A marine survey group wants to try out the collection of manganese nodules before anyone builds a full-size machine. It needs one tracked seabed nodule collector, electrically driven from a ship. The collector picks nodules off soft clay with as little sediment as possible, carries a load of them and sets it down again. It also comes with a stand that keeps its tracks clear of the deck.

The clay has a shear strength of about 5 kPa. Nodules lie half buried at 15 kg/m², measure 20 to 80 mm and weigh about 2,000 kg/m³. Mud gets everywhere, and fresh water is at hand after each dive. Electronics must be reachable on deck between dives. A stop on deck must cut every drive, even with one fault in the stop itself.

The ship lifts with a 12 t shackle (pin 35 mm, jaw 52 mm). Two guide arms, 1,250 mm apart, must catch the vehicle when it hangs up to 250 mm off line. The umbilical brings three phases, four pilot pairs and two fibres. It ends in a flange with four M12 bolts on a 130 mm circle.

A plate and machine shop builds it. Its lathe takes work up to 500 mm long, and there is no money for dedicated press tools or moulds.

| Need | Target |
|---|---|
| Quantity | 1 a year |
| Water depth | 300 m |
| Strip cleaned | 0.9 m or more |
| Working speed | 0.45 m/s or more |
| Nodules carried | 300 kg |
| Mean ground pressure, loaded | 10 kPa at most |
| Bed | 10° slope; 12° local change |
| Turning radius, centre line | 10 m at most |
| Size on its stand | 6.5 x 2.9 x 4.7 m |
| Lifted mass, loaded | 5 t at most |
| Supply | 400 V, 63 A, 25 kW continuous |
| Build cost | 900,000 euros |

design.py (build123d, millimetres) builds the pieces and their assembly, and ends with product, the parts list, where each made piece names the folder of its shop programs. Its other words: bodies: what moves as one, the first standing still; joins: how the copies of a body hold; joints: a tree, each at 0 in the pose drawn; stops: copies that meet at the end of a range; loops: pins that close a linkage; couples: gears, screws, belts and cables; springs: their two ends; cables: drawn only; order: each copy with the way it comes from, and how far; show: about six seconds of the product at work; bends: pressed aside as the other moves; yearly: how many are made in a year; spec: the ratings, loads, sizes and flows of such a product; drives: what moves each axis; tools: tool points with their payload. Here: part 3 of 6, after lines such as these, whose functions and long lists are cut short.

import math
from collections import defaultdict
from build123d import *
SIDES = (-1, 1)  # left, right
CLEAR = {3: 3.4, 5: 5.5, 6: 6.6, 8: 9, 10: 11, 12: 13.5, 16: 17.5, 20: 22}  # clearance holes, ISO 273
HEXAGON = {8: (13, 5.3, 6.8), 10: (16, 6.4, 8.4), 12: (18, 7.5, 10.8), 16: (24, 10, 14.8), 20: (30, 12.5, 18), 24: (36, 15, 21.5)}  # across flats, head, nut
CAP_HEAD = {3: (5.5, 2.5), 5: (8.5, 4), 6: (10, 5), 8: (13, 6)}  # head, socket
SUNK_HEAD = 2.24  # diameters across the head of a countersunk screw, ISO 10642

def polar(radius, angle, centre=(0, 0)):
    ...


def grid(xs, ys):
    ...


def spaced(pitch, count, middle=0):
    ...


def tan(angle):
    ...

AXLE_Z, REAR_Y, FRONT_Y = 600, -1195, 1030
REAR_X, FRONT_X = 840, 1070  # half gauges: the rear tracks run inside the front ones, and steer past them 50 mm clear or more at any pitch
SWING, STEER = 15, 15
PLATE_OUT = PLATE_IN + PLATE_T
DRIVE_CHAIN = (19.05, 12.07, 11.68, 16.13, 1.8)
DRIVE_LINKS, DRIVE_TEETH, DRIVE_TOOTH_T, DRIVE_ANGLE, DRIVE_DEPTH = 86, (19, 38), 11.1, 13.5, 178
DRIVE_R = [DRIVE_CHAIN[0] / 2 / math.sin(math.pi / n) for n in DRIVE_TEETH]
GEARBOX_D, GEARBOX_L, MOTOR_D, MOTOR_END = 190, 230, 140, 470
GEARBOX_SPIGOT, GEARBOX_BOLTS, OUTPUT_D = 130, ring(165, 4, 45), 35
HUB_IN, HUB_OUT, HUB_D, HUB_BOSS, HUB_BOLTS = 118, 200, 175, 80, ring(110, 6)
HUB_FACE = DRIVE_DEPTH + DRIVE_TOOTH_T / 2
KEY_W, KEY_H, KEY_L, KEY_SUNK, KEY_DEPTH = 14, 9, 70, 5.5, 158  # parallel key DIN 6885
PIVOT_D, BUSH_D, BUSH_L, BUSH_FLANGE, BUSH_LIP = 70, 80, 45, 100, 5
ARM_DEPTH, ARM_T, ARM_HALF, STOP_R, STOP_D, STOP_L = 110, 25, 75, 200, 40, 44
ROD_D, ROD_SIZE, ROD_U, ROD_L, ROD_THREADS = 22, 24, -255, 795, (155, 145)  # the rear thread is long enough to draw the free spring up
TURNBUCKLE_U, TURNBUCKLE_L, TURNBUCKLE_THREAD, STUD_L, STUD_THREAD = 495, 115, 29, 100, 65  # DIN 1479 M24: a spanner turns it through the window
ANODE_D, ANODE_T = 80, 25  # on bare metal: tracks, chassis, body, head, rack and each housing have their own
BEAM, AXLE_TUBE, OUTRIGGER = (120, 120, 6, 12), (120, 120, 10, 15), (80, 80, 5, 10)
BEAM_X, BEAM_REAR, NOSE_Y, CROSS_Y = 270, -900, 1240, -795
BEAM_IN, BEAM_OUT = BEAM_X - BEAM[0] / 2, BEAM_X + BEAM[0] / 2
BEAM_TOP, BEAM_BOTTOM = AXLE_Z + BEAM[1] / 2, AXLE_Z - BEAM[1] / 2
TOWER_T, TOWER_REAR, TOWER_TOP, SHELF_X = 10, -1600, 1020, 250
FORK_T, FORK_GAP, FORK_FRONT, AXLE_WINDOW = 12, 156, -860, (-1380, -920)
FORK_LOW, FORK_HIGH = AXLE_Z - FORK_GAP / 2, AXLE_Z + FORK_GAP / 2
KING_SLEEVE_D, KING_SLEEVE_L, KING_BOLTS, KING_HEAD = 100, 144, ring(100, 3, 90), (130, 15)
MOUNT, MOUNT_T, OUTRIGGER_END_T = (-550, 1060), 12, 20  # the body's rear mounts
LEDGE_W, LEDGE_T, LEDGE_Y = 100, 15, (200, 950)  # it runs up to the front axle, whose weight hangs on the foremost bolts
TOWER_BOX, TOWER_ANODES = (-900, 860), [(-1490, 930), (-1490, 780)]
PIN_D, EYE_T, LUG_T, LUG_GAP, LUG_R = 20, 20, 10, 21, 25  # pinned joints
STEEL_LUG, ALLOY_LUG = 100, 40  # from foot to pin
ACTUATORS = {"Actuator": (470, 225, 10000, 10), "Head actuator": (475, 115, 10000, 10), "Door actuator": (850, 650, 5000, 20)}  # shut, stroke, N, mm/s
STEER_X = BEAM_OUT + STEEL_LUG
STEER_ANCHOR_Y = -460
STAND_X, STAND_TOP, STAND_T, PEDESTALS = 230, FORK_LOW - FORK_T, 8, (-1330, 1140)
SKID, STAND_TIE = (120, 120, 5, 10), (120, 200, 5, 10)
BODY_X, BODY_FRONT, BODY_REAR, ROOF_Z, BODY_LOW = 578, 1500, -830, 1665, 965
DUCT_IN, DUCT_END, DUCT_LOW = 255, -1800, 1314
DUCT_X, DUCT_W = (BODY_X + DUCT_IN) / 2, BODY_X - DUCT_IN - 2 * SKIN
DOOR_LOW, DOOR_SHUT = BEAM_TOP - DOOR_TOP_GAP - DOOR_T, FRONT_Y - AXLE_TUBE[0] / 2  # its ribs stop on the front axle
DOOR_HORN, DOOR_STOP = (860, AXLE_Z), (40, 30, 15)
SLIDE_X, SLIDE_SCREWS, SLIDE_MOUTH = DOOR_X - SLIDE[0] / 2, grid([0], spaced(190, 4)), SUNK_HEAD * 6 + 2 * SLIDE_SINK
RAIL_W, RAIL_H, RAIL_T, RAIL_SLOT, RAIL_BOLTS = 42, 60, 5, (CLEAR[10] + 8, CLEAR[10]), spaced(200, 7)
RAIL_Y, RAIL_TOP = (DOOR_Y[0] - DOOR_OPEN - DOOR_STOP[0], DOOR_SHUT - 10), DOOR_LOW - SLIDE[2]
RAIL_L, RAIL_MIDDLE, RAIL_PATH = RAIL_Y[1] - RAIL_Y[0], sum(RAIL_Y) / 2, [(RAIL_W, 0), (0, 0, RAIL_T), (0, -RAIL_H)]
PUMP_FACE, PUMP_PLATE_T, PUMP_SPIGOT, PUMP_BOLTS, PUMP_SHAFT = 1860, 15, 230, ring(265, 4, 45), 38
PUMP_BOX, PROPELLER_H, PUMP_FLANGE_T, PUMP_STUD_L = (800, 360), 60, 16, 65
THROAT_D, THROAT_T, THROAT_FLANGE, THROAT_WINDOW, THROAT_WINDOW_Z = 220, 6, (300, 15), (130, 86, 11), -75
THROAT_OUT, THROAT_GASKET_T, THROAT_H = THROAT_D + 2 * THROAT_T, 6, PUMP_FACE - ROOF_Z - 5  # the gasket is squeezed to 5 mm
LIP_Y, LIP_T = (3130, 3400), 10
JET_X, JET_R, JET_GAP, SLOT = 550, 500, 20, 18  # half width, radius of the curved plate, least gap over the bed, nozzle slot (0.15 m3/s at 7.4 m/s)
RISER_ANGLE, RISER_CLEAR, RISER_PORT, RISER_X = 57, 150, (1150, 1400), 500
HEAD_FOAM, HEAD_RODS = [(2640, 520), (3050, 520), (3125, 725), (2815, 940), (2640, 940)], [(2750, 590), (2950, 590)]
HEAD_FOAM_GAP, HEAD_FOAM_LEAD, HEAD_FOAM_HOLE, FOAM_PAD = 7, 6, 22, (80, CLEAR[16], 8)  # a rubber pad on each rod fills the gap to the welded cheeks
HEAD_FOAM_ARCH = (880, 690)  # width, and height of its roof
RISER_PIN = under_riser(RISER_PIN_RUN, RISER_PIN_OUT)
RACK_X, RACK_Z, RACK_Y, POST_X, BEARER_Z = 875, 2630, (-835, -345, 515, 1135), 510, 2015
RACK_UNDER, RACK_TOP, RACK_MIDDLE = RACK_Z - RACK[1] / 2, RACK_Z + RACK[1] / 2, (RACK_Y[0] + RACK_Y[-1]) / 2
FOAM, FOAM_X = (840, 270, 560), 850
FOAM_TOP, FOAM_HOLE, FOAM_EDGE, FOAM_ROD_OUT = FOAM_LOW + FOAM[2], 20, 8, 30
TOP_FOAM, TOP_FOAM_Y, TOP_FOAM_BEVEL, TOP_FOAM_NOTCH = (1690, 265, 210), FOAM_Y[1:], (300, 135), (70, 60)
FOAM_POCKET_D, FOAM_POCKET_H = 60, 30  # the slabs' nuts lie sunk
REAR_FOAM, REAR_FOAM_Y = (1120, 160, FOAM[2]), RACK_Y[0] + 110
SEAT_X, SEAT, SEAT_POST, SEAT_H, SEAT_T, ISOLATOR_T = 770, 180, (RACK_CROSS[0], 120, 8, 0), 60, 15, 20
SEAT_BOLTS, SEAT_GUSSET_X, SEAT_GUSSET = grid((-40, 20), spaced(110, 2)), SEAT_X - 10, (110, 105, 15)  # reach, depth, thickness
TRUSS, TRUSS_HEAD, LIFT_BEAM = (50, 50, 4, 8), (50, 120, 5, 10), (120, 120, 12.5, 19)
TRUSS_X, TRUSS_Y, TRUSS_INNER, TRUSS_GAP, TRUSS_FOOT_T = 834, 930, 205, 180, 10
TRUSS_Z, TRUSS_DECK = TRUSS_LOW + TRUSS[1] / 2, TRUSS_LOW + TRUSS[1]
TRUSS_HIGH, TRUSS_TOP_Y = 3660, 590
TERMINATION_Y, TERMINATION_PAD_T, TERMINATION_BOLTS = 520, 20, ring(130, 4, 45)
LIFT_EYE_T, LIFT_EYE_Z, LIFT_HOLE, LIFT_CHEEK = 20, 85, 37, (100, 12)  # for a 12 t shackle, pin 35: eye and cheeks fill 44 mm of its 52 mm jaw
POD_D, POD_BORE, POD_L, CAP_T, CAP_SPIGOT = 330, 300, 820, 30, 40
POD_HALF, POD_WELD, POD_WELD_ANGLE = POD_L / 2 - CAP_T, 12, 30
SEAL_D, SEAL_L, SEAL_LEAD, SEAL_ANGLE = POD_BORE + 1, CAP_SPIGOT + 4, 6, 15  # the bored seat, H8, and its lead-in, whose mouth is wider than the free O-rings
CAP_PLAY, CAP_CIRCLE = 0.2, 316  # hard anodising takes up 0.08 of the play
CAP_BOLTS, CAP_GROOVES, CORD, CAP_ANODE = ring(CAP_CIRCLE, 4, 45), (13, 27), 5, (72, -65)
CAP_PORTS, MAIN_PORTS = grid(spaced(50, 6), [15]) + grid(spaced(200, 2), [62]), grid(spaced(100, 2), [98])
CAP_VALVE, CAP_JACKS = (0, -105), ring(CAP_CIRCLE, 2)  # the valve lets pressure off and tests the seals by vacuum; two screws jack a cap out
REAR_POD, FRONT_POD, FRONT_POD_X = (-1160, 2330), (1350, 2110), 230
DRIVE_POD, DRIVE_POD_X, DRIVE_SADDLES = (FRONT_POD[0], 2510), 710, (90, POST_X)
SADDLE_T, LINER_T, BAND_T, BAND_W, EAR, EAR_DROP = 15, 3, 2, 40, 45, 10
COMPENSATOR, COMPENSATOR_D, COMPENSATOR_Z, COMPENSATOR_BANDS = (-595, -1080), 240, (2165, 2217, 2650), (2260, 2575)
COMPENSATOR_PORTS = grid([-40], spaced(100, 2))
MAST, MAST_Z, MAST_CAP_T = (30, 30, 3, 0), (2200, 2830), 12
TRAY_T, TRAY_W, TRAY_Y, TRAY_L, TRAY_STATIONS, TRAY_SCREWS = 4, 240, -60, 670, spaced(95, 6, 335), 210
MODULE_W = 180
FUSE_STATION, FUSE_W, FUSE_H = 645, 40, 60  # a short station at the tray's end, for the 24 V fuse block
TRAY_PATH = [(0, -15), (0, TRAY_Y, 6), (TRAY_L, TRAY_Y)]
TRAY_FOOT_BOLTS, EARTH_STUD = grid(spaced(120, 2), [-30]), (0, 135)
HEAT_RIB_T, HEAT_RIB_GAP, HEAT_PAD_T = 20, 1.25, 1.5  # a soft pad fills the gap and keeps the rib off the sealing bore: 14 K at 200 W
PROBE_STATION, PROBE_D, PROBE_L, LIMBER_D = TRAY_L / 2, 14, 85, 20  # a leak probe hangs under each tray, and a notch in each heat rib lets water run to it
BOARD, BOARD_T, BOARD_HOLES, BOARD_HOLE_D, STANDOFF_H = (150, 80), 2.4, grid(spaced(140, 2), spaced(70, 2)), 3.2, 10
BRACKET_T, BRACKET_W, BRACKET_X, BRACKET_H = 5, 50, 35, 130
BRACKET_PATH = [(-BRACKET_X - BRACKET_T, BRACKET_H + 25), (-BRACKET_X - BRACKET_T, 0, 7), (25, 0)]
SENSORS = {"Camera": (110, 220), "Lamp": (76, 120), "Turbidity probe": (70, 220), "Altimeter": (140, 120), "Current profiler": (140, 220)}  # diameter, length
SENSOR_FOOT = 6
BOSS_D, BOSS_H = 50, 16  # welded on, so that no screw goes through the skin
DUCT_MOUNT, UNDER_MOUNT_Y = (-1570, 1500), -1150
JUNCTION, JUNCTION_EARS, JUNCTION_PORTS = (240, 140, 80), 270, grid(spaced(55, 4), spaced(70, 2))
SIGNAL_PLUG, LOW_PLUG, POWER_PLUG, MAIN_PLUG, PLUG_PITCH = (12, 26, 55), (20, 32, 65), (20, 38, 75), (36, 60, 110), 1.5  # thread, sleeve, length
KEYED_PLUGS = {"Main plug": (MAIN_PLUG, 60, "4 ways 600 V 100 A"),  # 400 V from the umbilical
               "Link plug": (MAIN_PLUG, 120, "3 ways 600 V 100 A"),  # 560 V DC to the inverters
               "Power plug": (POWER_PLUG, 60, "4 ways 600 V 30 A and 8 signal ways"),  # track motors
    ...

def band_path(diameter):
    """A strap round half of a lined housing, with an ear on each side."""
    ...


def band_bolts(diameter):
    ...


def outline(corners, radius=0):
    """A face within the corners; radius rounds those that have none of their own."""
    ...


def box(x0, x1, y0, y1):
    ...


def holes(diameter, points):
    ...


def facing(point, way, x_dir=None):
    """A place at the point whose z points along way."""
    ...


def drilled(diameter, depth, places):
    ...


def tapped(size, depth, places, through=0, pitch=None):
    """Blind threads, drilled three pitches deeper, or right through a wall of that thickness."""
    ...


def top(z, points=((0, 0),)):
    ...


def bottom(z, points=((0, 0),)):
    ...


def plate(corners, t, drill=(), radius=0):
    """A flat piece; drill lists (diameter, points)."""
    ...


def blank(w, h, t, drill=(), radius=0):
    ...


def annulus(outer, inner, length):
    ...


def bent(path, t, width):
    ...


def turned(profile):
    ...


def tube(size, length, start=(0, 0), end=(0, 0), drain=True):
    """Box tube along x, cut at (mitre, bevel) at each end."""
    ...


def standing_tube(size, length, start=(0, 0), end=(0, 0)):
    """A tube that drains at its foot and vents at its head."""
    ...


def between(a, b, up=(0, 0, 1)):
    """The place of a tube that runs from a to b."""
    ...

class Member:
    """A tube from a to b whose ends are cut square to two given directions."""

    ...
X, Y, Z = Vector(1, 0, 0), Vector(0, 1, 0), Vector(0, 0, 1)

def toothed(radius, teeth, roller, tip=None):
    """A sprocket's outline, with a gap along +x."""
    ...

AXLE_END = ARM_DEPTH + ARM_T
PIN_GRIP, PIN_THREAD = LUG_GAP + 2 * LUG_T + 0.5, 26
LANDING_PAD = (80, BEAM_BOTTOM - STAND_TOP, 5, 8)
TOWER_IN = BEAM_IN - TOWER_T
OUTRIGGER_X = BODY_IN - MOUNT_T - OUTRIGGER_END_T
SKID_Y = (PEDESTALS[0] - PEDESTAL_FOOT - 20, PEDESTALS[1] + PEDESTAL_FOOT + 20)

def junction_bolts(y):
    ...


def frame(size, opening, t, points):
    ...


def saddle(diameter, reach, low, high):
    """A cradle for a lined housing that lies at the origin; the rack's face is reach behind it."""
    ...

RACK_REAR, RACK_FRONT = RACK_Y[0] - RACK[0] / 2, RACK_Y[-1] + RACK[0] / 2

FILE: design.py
def make_front_saddle():
    return saddle(POD_D, FRONT_POD[0] - RACK_FRONT, -POD_D / 2 - LINER_T - EAR - 5, RACK_TOP - 5 - FRONT_POD[1])


def make_drive_saddle():
    return saddle(POD_D, DRIVE_POD[0] - RACK_FRONT, -POD_D / 2 - LINER_T - EAR - 5, RACK_TOP - 5 - DRIVE_POD[1])


COMPENSATOR_HALF = COMPENSATOR_D / 2 + LINER_T + EAR + 5


def make_compensator_saddle():
    return saddle(COMPENSATOR_D, RACK_REAR - COMPENSATOR[1], -COMPENSATOR_HALF, COMPENSATOR_HALF)


def band(diameter):
    with BuildPart() as piece:
        add(bent(band_path(diameter), BAND_T, BAND_W))
        drilled(CLEAR[8], BAND_T, [facing((x, BAND_T - EAR_DROP, 0), Y) for x in band_bolts(diameter)])
    return piece.part


def make_housing_band():
    return band(POD_D)


def make_compensator_band():
    return band(COMPENSATOR_D)


def make_mast():
    return tube(MAST, MAST_Z[1] - MAST_Z[0], drain=False)


def make_mast_cap():
    return blank(50, 50, MAST_CAP_T, [(10, [(0, 0)])], 8)


# ---- Lifting frame, about its own middle
TRUSS_LEG = Member((TRUSS_X, -TRUSS_Y, TRUSS_DECK), (TRUSS_X, -TRUSS_TOP_Y, TRUSS_HIGH), X, Z, Z)
TRUSS_FACE = Plane(TRUSS_LEG.place).y_dir
TRUSS_DIAGONAL = Member((TRUSS_X - 70, -TRUSS_Y, TRUSS_DECK), (TRUSS_INNER, -TRUSS_TOP_Y, TRUSS_HIGH), TRUSS_FACE, Z, Z)
TRUSS_IN = TRUSS_X - TRUSS[0] / 2


def make_truss_rail():
    return tube(TRUSS, 2 * TRUSS_Y + TRUSS[0], drain=False)


def make_truss_inner_rail():
    return tube(TRUSS, 2 * TRUSS_Y - TRUSS[0])


def make_truss_stub():
    return tube(TRUSS, TRUSS_IN - TRUSS_GAP)


def make_truss_stub_end():
    return blank(80, 95, 8, radius=8)


def make_truss_leg():
    return standing_tube(TRUSS, *TRUSS_LEG.cut)


def make_truss_diagonal():
    return standing_tube(TRUSS, *TRUSS_DIAGONAL.cut)


def make_truss_top_rail():
    return tube(TRUSS, 2 * TRUSS_TOP_Y - TRUSS_HEAD[0])


def make_truss_head():
    return tube(TRUSS_HEAD, 2 * TRUSS_X + 70, drain=False)


def make_lifting_beam():
    return tube(LIFT_BEAM, 2 * TRUSS_TOP_Y - TRUSS_HEAD[0])


def make_lifting_eye():
    return plate([(-150, 0), (150, 0), (150, 20), (55, 150, 60), (-55, 150, 60), (-150, 20)], LIFT_EYE_T, [(LIFT_HOLE, [(0, LIFT_EYE_Z)])])


def make_eye_cheek():
    return annulus(LIFT_CHEEK[0], LIFT_HOLE, LIFT_CHEEK[1])


def make_termination_pad():
    return blank(150, 150, TERMINATION_PAD_T, [(12, TERMINATION_BOLTS)], 15)


def make_truss_foot():
    return blank(SEAT, SEAT, TRUSS_FOOT_T, [(CLEAR[12], SEAT_BOLTS)], 10)


HORN_H, HORN_X = 400, (TRUSS_GAP + 10, 300, 600)


def make_docking_horn():
    return plate([(HORN_X[0], 0), (HORN_X[2], 0), (HORN_X[1], HORN_H, 15), (HORN_X[0], HORN_H)], 8)


def make_horn_web():
    return plate([(0, 0), (220, 0), (70, HORN_H, 15), (0, HORN_H)], 8)


# ---- Pressure housings
def cap_profile():
    """Flange on z = 0 to CAP_T; the spigot carries two O-rings, squeezed by a fifth."""
    spigot, root = SEAL_D - CAP_PLAY, SEAL_D - 1.6 * CORD
    grooves = [(d, CAP_T + z + dz) for z in CAP_GROOVES for d, dz in ((spigot, -3), (root, -3), (root, 3), (spigot, 3))]
    return [(0, 0), (POD_D, 0, 2), (POD_D, CAP_T, 0.5), (spigot, CAP_T), *grooves, (spigot, CAP_T + CAP_SPIGOT, 2), (0, CAP_T + CAP_SPIGOT)]


def make_blank_cap():
    with BuildPart() as piece:
        add(turned(cap_profile()))
        drilled(CLEAR[6], CAP_T, bottom(0, CAP_BOLTS))
        drilled(6, CAP_T, bottom(0, CAP_JACKS))
    return piece.part


def make_connector_cap():
    with BuildPart() as piece:
        add(make_blank_cap())
        for plug, points in ((SIGNAL_PLUG, [CAP_VALVE]), (POWER_PLUG, CAP_PORTS), (MAIN_PLUG, MAIN_PORTS)):
            tapped(plug[0], plug[0] + 4, bottom(0, points), through=CAP_T + CAP_SPIGOT, pitch=PLUG_PITCH)
        tapped(8, 20, top(CAP_T + CAP_SPIGOT, TRAY_FOOT_BOLTS))
        tapped(6, 14, top(CAP_T + CAP_SPIGOT, [EARTH_STUD]))
        tapped(10, 19, bottom(0, [CAP_ANODE]))
    return piece.part


POD_BEVEL = [(POD_D, POD_HALF - POD_WELD * tan(POD_WELD_ANGLE)), (POD_D - 2 * POD_WELD, POD_HALF)]
POD_SEAT = [(SEAL_D + 2 * SEAL_LEAD * tan(SEAL_ANGLE), 0), (SEAL_D, SEAL_LEAD), (SEAL_D, SEAL_L), (POD_BORE, SEAL_L + 2)]


def make_housing_tube():
    """Half of a tube: the cap's seat at z = 0, and at the far end the bevel for the weld, which is dressed flush."""
    with BuildPart() as piece:
        add(turned([(POD_D, 0), *POD_BEVEL, (POD_BORE, POD_HALF), *POD_SEAT[::-1]]))
        tapped(6, 14, bottom(0, CAP_BOLTS))
    return piece.part


BOARD_STATION = TRAY_STATIONS[-1]


def make_tray():
    with BuildPart() as piece:
        add(bent(TRAY_PATH, TRAY_T, TRAY_W))
        drilled(CLEAR[8], TRAY_T, [facing((TRAY_T, y, z), X) for z, y in TRAY_FOOT_BOLTS])
        drilled(CLEAR[5], TRAY_T, [facing((x, TRAY_Y + TRAY_T, z), Y) for x, z in grid(TRAY_STATIONS, spaced(TRAY_SCREWS, 2))])
        drilled(5, TRAY_T, [facing((FUSE_STATION, TRAY_Y + TRAY_T, z), Y) for z in spaced(TRAY_SCREWS, 2)])
        drilled(5, TRAY_T, [facing((PROBE_STATION, TRAY_Y + TRAY_T, 0), Y)])
        drilled(3, TRAY_T, [facing((BOARD_STATION + x, TRAY_Y + TRAY_T, z), Y) for z, x in BOARD_HOLES])
    return piece.part


def make_heat_rib():
    """Props the tray under a unit, and takes its heat through the pad to the tube and so to the sea."""
    with BuildPart() as piece:
        with BuildSketch():
            Circle(POD_BORE / 2 - HEAT_RIB_GAP)
            add(outline(box(-TRAY_W / 2, TRAY_W / 2, -POD_BORE / 2, TRAY_Y)), mode=Mode.INTERSECT)
            holes(LIMBER_D, [(0, HEAT_RIB_GAP - POD_BORE / 2)])
        extrude(amount=HEAT_RIB_T)
        tapped(5, 12, [facing((x, TRAY_Y, HEAT_RIB_T / 2), Y) for x in spaced(TRAY_SCREWS, 2)])
    return piece.part


def make_safety_board():
    return blank(*BOARD, BOARD_T, [(BOARD_HOLE_D, BOARD_HOLES)])


def make_sensor_bracket():
    with BuildPart() as piece:
        add(bent(BRACKET_PATH, BRACKET_T, BRACKET_W))
        drilled(CLEAR[10], BRACKET_T, [facing((0, BRACKET_T, 0), Y), facing((-BRACKET_X, BRACKET_H, 0), X)])
    return piece.part


# ---- Bought parts
def make_bolt(size, length):
    flats, head, _ = HEXAGON[size]
    with BuildPart() as piece:
        with BuildSketch():
            RegularPolygon(flats / 2, 6, major_radius=False)
        extrude(amount=head)
        Cylinder(size / 2, length, align=(Align.CENTER, Align.CENTER, Align.MAX))
    return piece.part


def make_screw(size, length):
    head, socket = CAP_HEAD[size]
    with BuildPart() as piece:
        Cylinder(head / 2, size, align=(Align.CENTER, Align.CENTER, Align.MIN))
        Cylinder(size / 2, length, align=(Align.CENTER, Align.CENTER, Align.MAX))
        with BuildSketch(Plane.XY.offset(size)):
            RegularPolygon(socket / 2, 6, major_radius=False)
        extrude(amount=-0.55 * size, mode=Mode.SUBTRACT)
    return piece.part


def make_sunk_screw(size, length):
    head = SUNK_HEAD * size
    with BuildPart() as piece:
        add(turned([(0, 0), (head, 0), (size, (size - head) / 2), (size, -length), (0, -length)]))
        with BuildSketch():
            RegularPolygon(size / 3, 6, major_radius=False)
        extrude(amount=-0.4 * size, mode=Mode.SUBTRACT)
    return piece.part


def make_nut(size, locking=True):
    flats, _, height = HEXAGON[size]
    with BuildPart() as piece:
        with BuildSketch():
            RegularPolygon(flats / 2, 6, major_radius=False)
        extrude(amount=height)
        if locking:
            Cylinder(0.45 * flats, height + 0.3 * size, align=(Align.CENTER, Align.CENTER, Align.MIN))
        Hole(size / 2)
    return piece.part


def make_rod(size, length):
    with BuildPart() as piece:
        Cylinder(size / 2, length, align=(Align.CENTER, Align.CENTER, Align.MAX))
    return piece.part


def make_heat_pad():
    r = POD_BORE / 2 - HEAT_RIB_GAP
    with BuildPart() as piece:
        with BuildSketch():
            Circle(r + HEAT_PAD_T)
            Circle(r, mode=Mode.SUBTRACT)
            add(outline(box(-TRAY_W / 2, TRAY_W / 2, -POD_D / 2, TRAY_Y)), mode=Mode.INTERSECT)
        extrude(amount=HEAT_RIB_T)
    return piece.part


def make_standoff():
    return turned([(0, -TRAY_T), (3, -TRAY_T), (3, 0), (6, 0), (6, STANDOFF_H), (3, STANDOFF_H), (3, 3), (0, 3)])


def make_leak_probe():
    return turned([(0, -TRAY_T), (5, -TRAY_T), (5, 0), (PROBE_D, 0), (PROBE_D, PROBE_L, 2), (0, PROBE_L)])


def make_o_ring():
    with BuildPart() as piece:
        Torus(SEAL_D / 2 - 0.4 * CORD, CORD / 2)
    return piece.part


def make_bush(size=(PIVOT_D, BUSH_D, BUSH_L, BUSH_FLANGE, BUSH_LIP)):
    bore, outside, length, flange, lip = size
    return turned([(bore, -length), (outside, -length, 1), (outside, 0), (flange, 0), (flange, lip), (bore, lip, 1)])


def make_turnbuckle():
    with BuildPart() as piece:
        with BuildSketch():
            RegularPolygon(HEXAGON[ROD_SIZE][0] / 2, 6, major_radius=False)
        extrude(amount=TURNBUCKLE_L)
        Hole(ROD_SIZE / 2)
        drilled(ROD_SIZE + 2, TURNBUCKLE_L - 2 * TURNBUCKLE_THREAD, top(TURNBUCKLE_L - TURNBUCKLE_THREAD))
    return piece.part


def make_weld_stud():
    return turned([(0, 0), (ROD_SIZE, 0, 1.5), (ROD_SIZE, STUD_L), (0, STUD_L)])


def make_key():
    with BuildPart() as piece:
        with BuildSketch():
            SlotOverall(KEY_L, KEY_W)
        extrude(amount=KEY_H)
    return piece.part


PINION_L = 35


def make_drive_pinion():
    with BuildPart() as piece:
        with BuildSketch():
            add(toothed(DRIVE_R[0], DRIVE_TEETH[0], DRIVE_CHAIN[1]))
        extrude(amount=-DRIVE_TOOTH_T)
        Cylinder(40, PINION_L, align=(Align.CENTER, Align.CENTER, Align.MAX))
        with BuildSketch():
            Circle(OUTPUT_D / 2)
            Rectangle(OUTPUT_D / 2 + 3.3, 10, align=(Align.MIN, Align.CENTER))
        extrude(amount=-PINION_L, mode=Mode.SUBTRACT)
    return piece.part


def make_chain_wheel():
    with BuildPart() as piece:
        with BuildSketch():
            add(toothed(DRIVE_R[1], DRIVE_TEETH[1], DRIVE_CHAIN[1]))
            holes(HUB_BOSS + 0.1, [(0, 0)])
            holes(10, HUB_BOLTS)
        extrude(amount=-DRIVE_TOOTH_T)
    return piece.part


OUTPUT_END = HUB_FACE - PLATE_OUT - 0.5
MOTOR_PORT = facing((MOTOR_D / 2 + 8, 0, 40 - MOTOR_END), X)


def make_gearbox_case():
    with BuildPart() as piece:
        add(turned([(45.2, 5), (GEARBOX_SPIGOT, 5), (GEARBOX_SPIGOT, 0), (GEARBOX_D, 0, 1), (GEARBOX_D, -190, 4), (150, -200), (150, -GEARBOX_L), (20.2, -GEARBOX_L), (20.2, -170), (140, -170), (140, -50), (45.2, -50)]))
        drilled(10, 22, top(0, GEARBOX_BOLTS))
    return piece.part


def make_gearbox_output():
    shoulder = HUB_FACE - PINION_L - PLATE_OUT
    with BuildPart() as piece:
        add(turned([(0, OUTPUT_END), (OUTPUT_D, OUTPUT_END, 1), (OUTPUT_D, shoulder), (45, shoulder), (45, -50.1), (136, -50.1), (136, -169.9), (21, -169.9), (21, -110), (0, -110)]))
        with Locations((OUTPUT_D / 2, 0, shoulder + PINION_L / 2)):
            Box(6, 10, 28)  # key
        drilled(12, 28, top(OUTPUT_END))
    return piece.part


def make_track_motor():
    with BuildPart() as piece:
        add(turned([(20.2, -GEARBOX_L), (MOTOR_D, -GEARBOX_L), (MOTOR_D, 22 - MOTOR_END), (MOTOR_D + 8, 22 - MOTOR_END), (MOTOR_D + 8, -MOTOR_END, 3), (0, -MOTOR_END), (0, -440), (20.2, -440), (20.2, -410),
                    (72, -410), (72, -260), (20.2, -260)]))
        with Locations(MOTOR_PORT):
            Cylinder(17, 20, align=(Align.CENTER, Align.CENTER, Align.MAX))
        drilled(POWER_PLUG[0], 22, [MOTOR_PORT])
    return piece.part


def make_track_rotor():
    return turned([(0, -110.5), (20, -110.5), (20, -260.1), (70, -260.1), (70, -409.9), (20, -409.9), (20, -438), (0, -438)])


PUMP_SHAFT_L = THROAT_H - 8
PUMP_POT, POT_L = facing((-255, -20, 290), -Y, X), 180
PUMP_PORT = PUMP_POT * Pos(0, 0, POT_L)


def make_pump_motor():
    with BuildPart() as piece:
        add(turned([(PUMP_SHAFT + 0.2, -4), (PUMP_SPIGOT, -4), (PUMP_SPIGOT, 0), (300, 0), (300, PUMP_FLANGE_T), (230, PUMP_FLANGE_T), (230, 60), (300, 70), (300, 82), (270, 82), (270, 375), (305, 375), (305, 395), (230, 430),
                    (95, 432), (95, 462), (72, 462), (72, 510, 4), (0, 510), (0, 400), (PUMP_SHAFT + 0.2, 400), (PUMP_SHAFT + 0.2, 350), (142, 350), (142, 110), (PUMP_SHAFT + 0.2, 110)]))
        with BuildSketch(Plane.XY.offset(82)), PolarLocations(146, 40):
            Rectangle(30, 5)  # cooling fins
        extrude(amount=293)
        with Locations(Rot(0, 0, -126) * Pos(147, 0, 245)):
            Box(32, 72, 160)  # pad for the rating plate
        with Locations((-220, 45, 255)):
            Box(210, 130, 340)  # oil-filled terminal box
        drilled(CLEAR[12], PUMP_FLANGE_T, top(PUMP_FLANGE_T, PUMP_BOLTS))
    return piece.part


def make_pump_connector():
    with BuildPart() as piece:
        add(turned([(0, 0), (105, 0), (105, POT_L - 25), (150, POT_L - 25), (150, POT_L - 8, 2), (50, POT_L - 8), (50, POT_L), (0, POT_L)]))
        with Locations((0, 0, POT_L - 8)), PolarLocations(60, 8):
            Cylinder(6, 12)  # flange screws
        drilled(POWER_PLUG[0], 22, top(POT_L))
    return piece.part


def make_pump_rotor():
    seat = PROPELLER_H - PUMP_SHAFT_L
    with BuildPart() as piece:
        add(turned([(0, 0.5 - PUMP_SHAFT_L), (30, 0.5 - PUMP_SHAFT_L, 1), (30, seat), (PUMP_SHAFT, seat), (PUMP_SHAFT, 110.1), (140, 110.1), (140, 349.9), (PUMP_SHAFT, 349.9), (PUMP_SHAFT, 398), (0, 398)]))
        with Locations((15, 0, seat - PROPELLER_H / 2)):
            Box(6, 8, 45)  # key
        drilled(12, 28, bottom(0.5 - PUMP_SHAFT_L))
    return piece.part


def make_propeller():
    with BuildPart() as piece:
        for r, chord, pitch in ((28, 55, 50), (70, 85, 28), (THROAT_D / 2 - 2, 110, 19)):
            with BuildSketch(Plane((r, 0, PROPELLER_H / 2), x_dir=Y, z_dir=X)):
                Rectangle(chord, 4, rotation=pitch)
        blade = loft(mode=Mode.PRIVATE)
        with PolarLocations(0, 4):
            add(blade)
        Cylinder(THROAT_D / 2 - 2, PROPELLER_H, align=(Align.CENTER, Align.CENTER, Align.MIN), mode=Mode.INTERSECT)
        Cylinder(40, PROPELLER_H, align=(Align.CENTER, Align.CENTER, Align.MIN))
        with BuildSketch():
            Circle(15)
            Rectangle(18.3, 8, align=(Align.MIN, Align.CENTER))
        extrude(amount=PROPELLER_H, mode=Mode.SUBTRACT)
    return piece.part


ACTUATOR_PORTS = {name: facing(way * 44 + Z * 90, way) for name, way in zip(ACTUATORS, (Y, -X, X))}  # each faces up as it is fitted, away from the tracks and the bed


def eye(toward, slot=0):
    with BuildSketch(Plane.XZ) as sketch:
        with Locations((0, 28 * toward)):
            Rectangle(22, 56)
        for d, mode in ((42, Mode.ADD), (PIN_D + 0.1, Mode.SUBTRACT)):
            with Locations((0, -toward * slot / 2)):
                if slot:
                    SlotCenterToCenter(slot, d, rotation=90, mode=mode)
                else:
                    Circle(d / 2, mode=mode)
    return sketch.sketch


def make_actuator(name="Actuator"):
    nose = ACTUATORS[name][0] - 50
    with BuildPart() as piece:
        add(turned([(0, 52), (80, 52, 4), (80, 230, 4), (60, 230), (60, nose - 15), (66, nose - 15), (66, nose, 2), (30.2, nose), (30.2, 120), (0, 120)]))
        extrude(eye(1), amount=EYE_T / 2, both=True)
        with Locations(ACTUATOR_PORTS[name]):
            Cylinder(12, 10, align=(Align.CENTER, Align.CENTER, Align.MAX))
        drilled(SIGNAL_PLUG[0], 15, [ACTUATOR_PORTS[name]])
    return piece.part


def make_actuator_rod(name="Actuator", slot=0):
    tail = 120 - ACTUATORS[name][0]
    with BuildPart() as piece:
        add(turned([(0, -42), (30, -42, 2), (30, tail), (0, tail)]))
        extrude(eye(-1, slot), amount=EYE_T / 2, both=True)
    return piece.part


def make_foam_block(width=FOAM[0]):
    with BuildPart() as piece:
        with Locations((FOAM_X - width / 2 - POST_X, 0, FOAM[2] / 2)):
            Box(width, FOAM[1] - 1, FOAM[2])
        fillet(piece.edges(), FOAM_EDGE)
        drilled(FOAM_HOLE, FOAM[2], top(FOAM[2]))
    return piece.part


def make_top_foam():
    (length, width, height), (run, drop) = TOP_FOAM, TOP_FOAM_BEVEL
    end = [(length / 2, 0), (length / 2, height - drop), (length / 2 - run, height)]
    with BuildPart() as piece:
        with BuildSketch(Plane.XZ):
            add(outline(end + [(-x, z) for x, z in end[::-1]]))
            with Locations(*grid((-TRUSS_INNER, TRUSS_INNER), [height])):
                Rectangle(*TOP_FOAM_NOTCH, align=(Align.CENTER, Align.MAX), mode=Mode.SUBTRACT)
        extrude(amount=width / 2, both=True)
        fillet(piece.edges(), FOAM_EDGE)
        with Locations(*top(height, grid((-POST_X, POST_X), [0]))):
            CounterBoreHole(FOAM_HOLE / 2, FOAM_POCKET_D / 2, FOAM_POCKET_H)
    return piece.part


def make_rear_foam():
    with BuildPart() as piece:
        Box(*REAR_FOAM, align=(Align.CENTER, Align.CENTER, Align.MIN))
        fillet(piece.edges(), FOAM_EDGE)
        drilled(FOAM_HOLE, REAR_FOAM[2], top(REAR_FOAM[2], grid((-POST_X, POST_X), [0])))
    return piece.part


def make_head_foam():
    with BuildPart() as piece:
        with BuildSketch():
            add(outline(HEAD_FOAM, 10))
        extrude(amount=JET_X - HEAD_FOAM_GAP, both=True)
        chamfer(piece.faces().filter_by(Plane.XY).edges(), HEAD_FOAM_LEAD)
        with BuildSketch(Plane.YZ):
            add(outline(box(0, HEAD_FOAM_ARCH[1], *spaced(HEAD_FOAM_ARCH[0], 2)), 25))
        extrude(amount=LIP_Y[1], mode=Mode.SUBTRACT)
        drilled(HEAD_FOAM_HOLE, 2 * JET_X, top(JET_X, HEAD_RODS))
    return piece.part


def make_anode():
    return turned([(CLEAR[10], 0), (ANODE_D, 0), (ANODE_D - 10, ANODE_T, 3), (CLEAR[10], ANODE_T)])


def make_liner(diameter, width):
    with BuildPart() as piece:
        Cylinder(diameter / 2 + LINER_T + 0.4, width)
        Hole(diameter / 2)
    return piece.part


def make_compensator():
    low, flange, high = COMPENSATOR_Z
    with BuildPart() as piece:
        add(turned([(0, low), (COMPENSATOR_D + 50, low, 3), (COMPENSATOR_D + 50, flange, 3), (COMPENSATOR_D, flange), (COMPENSATOR_D, high, 4), (0, high)]))
        with Locations((0, 0, low)), PolarLocations(COMPENSATOR_D / 2 + 10, 12):
            Cylinder(7, 14)  # flange screws
        drilled(SIGNAL_PLUG[0], 15, bottom(low, COMPENSATOR_PORTS))
    return piece.part


def make_sensor(kind):
    """A pressure can that looks along z, with a foot toward -x and a socket behind."""
    d, length = SENSORS[kind]
    back, nose = -length / 2, length / 2
    rim, collar = {"Camera": (20, 45), "Lamp": (12, 30), "Turbidity probe": (40, 50), "Altimeter": (2, 10), "Current profiler": (25, 35)}[kind]
    foot = facing((-d / 2 - SENSOR_FOOT, 0, 0), -X, Z)
    with BuildPart() as piece:
        add(turned([(0, back), (d + 8, back, 3), (d + 8, back + 22), (d, back + 22), (d, nose - collar), (d + rim, nose - collar), (d + rim, nose, 0.8), (d + rim - 24, nose), (d + rim - 30, nose - 5), (0, nose - 5)]))
        with Locations(foot):
            Box(44, 36, 20, align=(Align.CENTER, Align.CENTER, Align.MAX))
        Cylinder(d / 2 + 2, 24)  # clamp band
        with Locations((0, 0, back)), PolarLocations(d / 2 - 6, 6):
            Cylinder(4, 6)  # lid screws
        drilled(10, 15, [foot])
        drilled(SIGNAL_PLUG[0], 15, bottom(back))
    return piece.part


def make_beacon():
    return turned([(0, -12), (10, -12), (10, 0), (70, 0), (90, 15), (90, 45), (60, 55), (45, 95, 10), (0, 95)])


def make_plug(size, key=None):
    thread, sleeve, length = size
    with BuildPart() as piece:
        add(turned([(0, -thread), (thread, -thread), (thread, 0), (sleeve - 4, 0), (sleeve - 4, 8), (sleeve, 8), (sleeve, 0.7 * length, 1), (thread + 4, 0.7 * length), (thread + 2, length), (0, length)]))
        if key:
            with Locations(*[Rot(0, 0, angle) * Pos(sleeve / 2, 0, length / 2) for angle in (0, key)]):
                Box(3, 4, length, mode=Mode.SUBTRACT)  # keyways
    return piece.part


def make_keyed_plug(name):
    return make_plug(*KEYED_PLUGS[name][:2])


def make_blanking_plug(size):
    thread, sleeve, _ = size
    return turned([(0, -thread), (thread, -thread), (thread, 0), (sleeve, 0), (sleeve, thread, 1), (0, thread)])


def make_junction_box():
    with BuildPart() as piece:
        with BuildSketch():
            RectangleRounded(JUNCTION_EARS + 30, 60, 10)
            holes(CLEAR[10], junction_bolts(0))
        extrude(amount=8)
        with BuildSketch():
            RectangleRounded(*JUNCTION[:2], 15)
        extrude(amount=JUNCTION[2])
        drilled(SIGNAL_PLUG[0], 15, top(JUNCTION[2], JUNCTION_PORTS))
    return piece.part


TERMINATION_PORTS = {"main": ("Main plug", facing((-60, 0, 125), -X)), "pilot": ("Pilot plug", facing((60, 0, 95), X)), "fibre": ("Optical plug", facing((60, 0, 155), X))}
PLUG_SIZES = {"Optical plug": POWER_PLUG, **{name: size for name, (size, _, _) in KEYED_PLUGS.items()}}


def make_termination():
    with BuildPart() as piece:
        add(turned([(0, 0), (160, 0), (160, 15), (100, 15), (100, 60), (110, 60), (110, 190, 4), (90, 190), (45, 420), (0, 420)]))
        for name, port in TERMINATION_PORTS.values():
            size, sleeve, _ = PLUG_SIZES[name]
            with Locations(port):
                Cylinder(sleeve / 2, 20, align=(Align.CENTER, Align.CENTER, Align.MAX))
            drilled(size, size + 2, [port])
        drilled(CLEAR[12], 15, top(15, TERMINATION_BOLTS))
    return piece.part


def make_module(height, stations=1, width=None):
    """A cased electrical unit on one or more of a tray's stations."""
    pitch = TRAY_STATIONS[1] - TRAY_STATIONS[0]
    width = width or stations * pitch - 12
    with BuildPart() as piece:
        with BuildSketch():
            Rectangle(TRAY_SCREWS + 20, width)
            holes(CLEAR[5], grid(spaced(TRAY_SCREWS, 2), spaced(pitch, stations)))
        extrude(amount=3)
        with BuildSketch():
            RectangleRounded(MODULE_W, width - 0.5, 6)
        extrude(amount=height)
    return piece.part


# ---- Where each copy stands, what it moves with, and the order of assembly
PLACES, BODIES = defaultdict(list), defaultdict(list, frame=[])
JOINS, JOINTS, STOPS, LOOPS, COUPLES, SPRINGS, BENDS, DRIVES, CABLES, ORDER = ([] for _ in range(10))
PLUGS, PODS, UNITS = {}, {}, defaultdict(list)
HERE, OVER, SIDEWAYS = Location(), Rot(180, 0, 0), Plane.YZ.location
ON_BOSS = Pos(0, 0, BOSS_H)
HAND = {-1: "left", 1: "right"}


def ahead(place):
    return Plane(place).z_dir


def on_side(s, x, t):
    """For a piece drawn in (y, z) that lies from x to x + t out on side s."""
    return SIDEWAYS * Pos(0, 0, min(s * x, s * (x + t)))


def across(y):
    """For a piece drawn in (x, z) whose front face lies at y."""
    return Plane.XZ.offset(-y).location


def about(s):
    return Rot(0, 0, 90 - 90 * s)

class Stage:
    """A sub-assembly, with its pieces in the order in which they go together."""

    def __init__(self, name, body="frame", origin=HERE):
        self.name, self.body, self.origin, self.steps = name, body, origin, []

    def point(self, p):
        return list((self.origin * Pos(p)).position)

    def direction(self, way):
        return list(Vector(self.point(Vector(way).normalized())) - self.origin.position)

    def copy(self, name, place, body=None, **joins):
        PLACES[name].append(self.origin * place)
        copy = f"{name}-{len(PLACES[name])}"
        BODIES[body or self.body].append(copy)
        JOINS.extend([copy, other, how] for how, others in joins.items() for other in ([others] if isinstance(others, str) else others))
        return copy

    def put(self, copies, way, travel):
        self.steps.append({"put": copies, "from": self.direction(way), "travel": travel} if self.steps else {"put": copies})
        return copies

    def fit(self, name, place, way=None, travel=100, body=None, **joins):
        """One copy, which comes from way or along its own z."""
        return self.put([self.copy(name, place, body, **joins)], way or ahead(place), travel)[0]

    def several(self, name, places, travel=60, body=None, **joins):
        return self.put([self.copy(name, place, body, **joins) for place in places], ahead(places[0]), travel)

    def bolts(self, name, places, washer=None, body=None):
        if washer:
            self.several(washer, places, 30, body)
            places = [place * Pos(0, 0, WASHERS[washer][2]) for place in places]
        return self.several(name, places, int(name.split("x")[1]) + 5 if "x" in name else 40, body)

    def thread_in(self, name, places, *moves):
        self.steps.append({"put": [self.copy(name, place) for place in places], "path": list(moves)})

    def wrap(self, name, place, **joins):
        copy = self.copy(name, place, **joins)
        self.steps.append({"put": [copy], "in_place": "wound"})
        return copy

    def take(self, stage, way, travel, onward=()):
        ORDER.append({"group": stage.name, "steps": stage.steps})
        if onward:
            self.steps.append({"put": ["@" + stage.name], "path": [list(way * travel), *onward]})
        else:
            self.put(["@" + stage.name], way, travel)

    def joint(self, name, on, at, axis, kind="hinge", **more):
        JOINTS.append({"name": name, "type": kind, "on": on, "moves": name, "at": self.point(at), "axis": self.direction(axis), **more})

    def fork(self, name, pin, axis, stand, onto):
        """Two lugs that rise along stand, either side of an eye."""
        frame = facing(pin, axis, stand.cross(axis))
        return [self.fit(name, frame * Pos(0, 0, z), stand, weld=onto) for z in (LUG_GAP / 2, -LUG_GAP / 2 - LUG_T)]

    def pin(self, at, axis, body=None):
        head = facing(at, axis) * Pos(0, 0, LUG_GAP / 2 + LUG_T)
        self.fit("Clevis pin", head, travel=PIN_GRIP + PIN_THREAD + 5, body=body)
        self.bolts("Lock nut M16", [head * Pos(0, 0, -PIN_GRIP) * OVER], "Washer M16", body)

    def actuator(self, joint, anchor, end, axis, way, lever=None, name="Actuator"):
        """A screw actuator, pinned at its anchor, that turns the joint on a lever of that length, or pushes it straight."""
        shut, stroke, force, speed = ACTUATORS[name]
        line = (end - anchor).normalized()
        place, out = facing(anchor, line, axis.cross(line)), (end - anchor).length - shut
        case, rod = joint + " actuator", joint + " rod"
        parts = self.put([self.copy(name, place, case), self.copy(name + " rod", facing(end, line, axis.cross(line)), rod)], way, 200)
        self.pin(anchor, axis, "frame")
        self.joint(case, "frame", anchor, axis)
        self.joint(rod, case, anchor, line, "slide", range=[-out, stroke - out])
        LOOPS.append({"between": [rod, joint], "at": list(end), "axis": list(axis)})
        if lever:
            force, speed = force * lever / 1000, math.degrees(speed / lever)
        DRIVES.append({"joint": joint, "by": parts, "rated": round(force), "peak": round(1.5 * force), "speed": round(speed, 1), "brake": True})
        self.plug(case, "Actuator plug", place * ACTUATOR_PORTS[name], case)

    def plug(self, key, name, place, body=None, onward=()):
        if onward:
            self.thread_in(name, [place], list(ahead(place) * 30), *onward)
        else:
            self.fit(name, place, travel=40, body=body)
        PLUGS[key] = (body or self.body, self.origin * place * Pos(0, 0, PLUG_SIZES.get(name, SIGNAL_PLUG)[2]))

    def sensor(self, key, kind, mount, pan, tilt, onward=()):
        """On a bracket that pans on one bolt; the can tilts on another."""
        bracket = mount * Rot(0, 0, pan) * Plane.XZ.location
        self.fit("Sensor bracket", bracket, ahead(mount))
        self.bolts("Bolt M10x20", [bracket * facing((0, BRACKET_T, 0), Y)])
        d, length = SENSORS[kind]
        can = bracket * Pos(d / 2 + SENSOR_FOOT - BRACKET_X, BRACKET_H, 0) * Rot(tilt, 0, 0)
        self.fit(kind, can, Plane(bracket).x_dir, 40)
        self.bolts("Bolt M10x16", [bracket * facing((-BRACKET_X - BRACKET_T, BRACKET_H, 0), -X)])
        self.plug(key, "Signal plug", can * bottom(-length / 2)[0], onward=onward)


WASHERS = {"Washer M8": (16, 8.4, 1.6), "Washer M10": (20, 10.5, 2), "Washer M16": (30, 17, 3), "Washer M20": (37, 21, 3),
           "Large washer M12": (37, 13, 3), "Large washer M16": (50, 17, 3)}
STEER_ANCHOR, STEER_END = Vector(STEER_X, STEER_ANCHOR_Y, AXLE_Z), Vector(STEER_X, REAR_Y + AXLE_TUBE[0] / 2 + STEEL_LUG, AXLE_Z)
DOOR_ANCHOR, DOOR_END = Vector(0, CROSS_Y + BEAM[0] / 2 + STEEL_LUG, AXLE_Z), Vector(0, *DOOR_HORN)
RISER_NORMAL = Vector(0, *polar(1, 270 - RISER_ANGLE))
HEAD_ANCHOR, HEAD_END = Vector(0, NOSE_Y + STEEL_LUG, AXLE_Z), Vector(0, *RISER_PIN)
SIDE_SEAT, UNDER_SEAT = facing((-BODY_X, *DUCT_MOUNT), -X, Z), Pos(-DUCT_X, UNDER_MOUNT_Y, DUCT_LOW) * OVER
# The plugs in each connector cap, port by port; the last two are the main ports
CAP_PLUGS = {"control": ["Mains", "Switched", "48 V", "48 V", "24 V", "24 V", "Bus", "Optical", "Main blanking", "Main blanking"],
             "power": [*["Large blanking"] * 4, "Mains", "Switched", "Pilot", "Torque-off", "Main", "Link"],
             "drive": ["Power", "Power", "Pump", "Pump", "Power", "Power", "Torque-off", "Bus", "Link", "Main blanking"]}
LOW_BOX_PORTS = {-1: {"cables": (0, 5), "actuators": (1, 3), "hoses": (2, 4)}, 1: {"cables": (), "actuators": (0, 1, 2), "hoses": (3,)}}
STOP_SLEEVES, DOOR_STOPS = {}, {}


def lay_stand():
    stand, caps = Stage("stand"), defaultdict(list)
    inner, outer = STAND_X - SKID[0] / 2 - STAND_T, STAND_X + SKID[0] / 2
    ties = []
    for s in SIDES:
        side = Stage(f"{HAND[s]} skid")
        skid = side.fit("Skid", between((s * STAND_X, SKID_Y[0], SKID[1] / 2), (s * STAND_X, SKID_Y[1], SKID[1] / 2)))
        cheeks = []
        for y in PEDESTALS:
            cheeks.append(side.fit("Pedestal cheek", Pos(0, y, 0) * on_side(s, inner, STAND_T), X * -s, weld=skid))
            caps[y].append(side.fit("Pedestal cap", Pos(s * STAND_X, y, 0) * SIDEWAYS, Z, weld=[skid, cheeks[-1]]))
            side.fit("Pedestal cheek", Pos(0, y, 0) * on_side(s, outer, STAND_T), X * s, weld=[skid, caps[y][-1]])
        stand.take(side, X * s, 100)
        if ties:
            JOINS.extend([tie, cheek, "weld"] for tie, cheek in zip(ties, cheeks))
        else:
            ties = [stand.fit("Stand tie", Pos(0, y, STAND_TIE[1] / 2 + 40), X, weld=cheek) for y, cheek in zip(PEDESTALS, cheeks)]
    return stand, caps


def stub_axle(stage, s, gauge, y, axle):
    centre = Pos(s * gauge, y, AXLE_Z)
    arm = stage.fit("Stop arm", centre * on_side(s, -AXLE_END, ARM_T), X * s, weld=axle)
    stage.fit("Stub axle", centre * facing((0, 0, 0), X * s), travel=200, weld=arm)
    STOP_SLEEVES[s, y] = stage.fit("Stop sleeve", centre * facing((-s * ARM_DEPTH, STOP_R, 0), X * s), weld=arm)


def lay_chassis(caps):
    chassis = Stage("chassis")
    axle = DOOR_STOPS["shut"] = chassis.fit("Front axle", Pos(0, FRONT_Y, AXLE_Z))
    for s in SIDES:
        stub_axle(chassis, s, FRONT_X, FRONT_Y, axle)
    run = lambda s, y0, y1: between((s * BEAM_X, y0, AXLE_Z), (s * BEAM_X, y1, AXLE_Z), Z * s)
    beams = [chassis.fit("Long beam", run(s, BEAM_REAR, DOOR_SHUT), -Y, weld=axle) for s in SIDES]
    noses = [chassis.fit("Nose beam", run(s, FRONT_Y + AXLE_TUBE[0] / 2, NOSE_Y), Y, weld=axle) for s in SIDES]
    bow = chassis.fit("Cross beam", Pos(0, NOSE_Y - BEAM[0] / 2, AXLE_Z), Z, 150, weld=noses)
    for s, beam, nose, cap in zip(SIDES, beams, noses, caps[PEDESTALS[1]]):
        chassis.fit("Ledge", Pos(0, 0, BEAM_TOP - LEDGE_T / 2) * Rot(0, 90 - 90 * s, 0) * Pos(0, 0, -LEDGE_T / 2), X * s, weld=beam)
        chassis.fit("Landing pad", Pos(s * BEAM_X, PEDESTALS[1] - 20, STAND_TOP + LANDING_PAD[1] / 2) * Rot(0, 0, 90), -Z, weld=[nose, axle], rests=cap)
    chassis.fork("Steel lug", STEER_ANCHOR, Z, X, beams[1])
    chassis.fork("Steel lug", HEAD_ANCHOR, X, Y, bow)
    sides = [chassis.fit("Tower side", on_side(s, TOWER_IN, TOWER_T), X * -s, weld=beam) for s, beam in zip(SIDES, beams)]
    chassis.fork("Steel lug", DOOR_ANCHOR, X, Y, chassis.fit("Tower beam", Pos(0, CROSS_Y, AXLE_Z), -Z, 150, weld=sides))
    chassis.fit("Upper fork", Pos(0, 0, FORK_HIGH), Z, 400, weld=sides)
    back = chassis.fit("Tower back", across(TOWER_REAR + TOWER_T), -Y, weld=sides)
    chassis.fit("Lower fork", Pos(0, 0, STAND_TOP), -Z, weld=[*sides, back], rests=caps[PEDESTALS[0]])
    outrigger = chassis.fit("Outrigger", Pos(0, *MOUNT), weld=sides)
    chassis.fit("Shelf", Pos(0, 0, TOWER_TOP), weld=[*sides, back])
    for s in SIDES:
        chassis.fit("Outrigger end", Pos(0, *MOUNT) * on_side(s, OUTRIGGER_X, OUTRIGGER_END_T), X * s, weld=outrigger)
    for s in SIDES:
        rail = Stage(f"{HAND[s]} door rail")
        angle = rail.fit("Door rail", Pos(s * BEAM_IN, RAIL_MIDDLE, RAIL_TOP) * about(-s) * across(0))
        DOOR_STOPS[s] = rail.fit("Door stop", Pos(s * SLIDE_X, RAIL_Y[0] + DOOR_STOP[0] / 2, RAIL_TOP) * Rot(0, 0, 90), weld=angle)
        chassis.take(rail, X * -s, 100)
        chassis.bolts("Bolt M10x20", [facing((s * (BEAM_IN - RAIL_T), RAIL_MIDDLE + y, AXLE_Z), X * -s) for y in RAIL_BOLTS], "Washer M10")
        anodes(chassis, [facing((s * BEAM_IN, *p), X * s) for p in TOWER_ANODES])
        junction(chassis, f"{HAND[s]} low box", facing((s * BEAM_IN, *TOWER_BOX), X * s, Y), "Bolt M10x20", **LOW_BOX_PORTS[s])
    return chassis


def anodes(stage, places, bolt="Bolt M10x35"):
    stage.several("Anode", places)
    stage.bolts(bolt, [place * Pos(0, 0, ANODE_T) for place in places])


def junction(stage, key, place, bolt, cables=range(8), actuators=(), hoses=()):
    stage.fit("Junction box", place)
    stage.bolts(bolt, [place * p for p in top(8, junction_bolts(0))], "Washer M10")
    for k, port in enumerate(top(JUNCTION[2], JUNCTION_PORTS)):
        stage.plug((key, k), "Signal plug" if k in cables else "Actuator plug" if k in actuators else "Hose coupling" if k in hoses else "Blanking plug", place * port)


def lay_rear_beam(machine):
    beam, centre = Stage("rear beam", "steer"), Pos(0, REAR_Y, AXLE_Z)
    sleeve = beam.fit("King sleeve", centre * Pos(0, 0, -KING_SLEEVE_L / 2))
    plates = [beam.fit("Axle plate", centre * Pos(0, 0, -AXLE_TUBE[1] / 2 - TOWER_T), -Z, weld=sleeve)]
    halves = [beam.fit("Rear half axle", centre * Pos(s * (REAR_X - AXLE_END + KING_SLEEVE_D / 2) / 2, 0, 0), X * s, 300, weld=plates) for s in SIDES]
    beam.fit("Axle plate", centre * Pos(0, 0, AXLE_TUBE[1] / 2), weld=[sleeve, *halves])
    for s, half in zip(SIDES, halves):
        stub_axle(beam, s, REAR_X, REAR_Y, half)
    beam.fork("Steel lug", STEER_END, Z, Y, halves[1])
    for end in top(KING_SLEEVE_L / 2) + bottom(-KING_SLEEVE_L / 2):
        beam.fit("Bush", centre * end, press=sleeve)
    machine.take(beam, X, 1300)
    machine.fit("King pin", Pos(0, REAR_Y, FORK_HIGH + FORK_T), travel=600)
    machine.bolts("Bolt M10x25", [Pos(0, REAR_Y, 0) * p for p in top(FORK_HIGH + FORK_T + KING_HEAD[1], KING_BOLTS)])
    machine.joint("steer", "frame", centre.position, Z, range=[-STEER, STEER])
    machine.actuator("steer", STEER_ANCHOR, STEER_END, Z, X, STEER_X)
    machine.pin(STEER_END, Z, "steer")
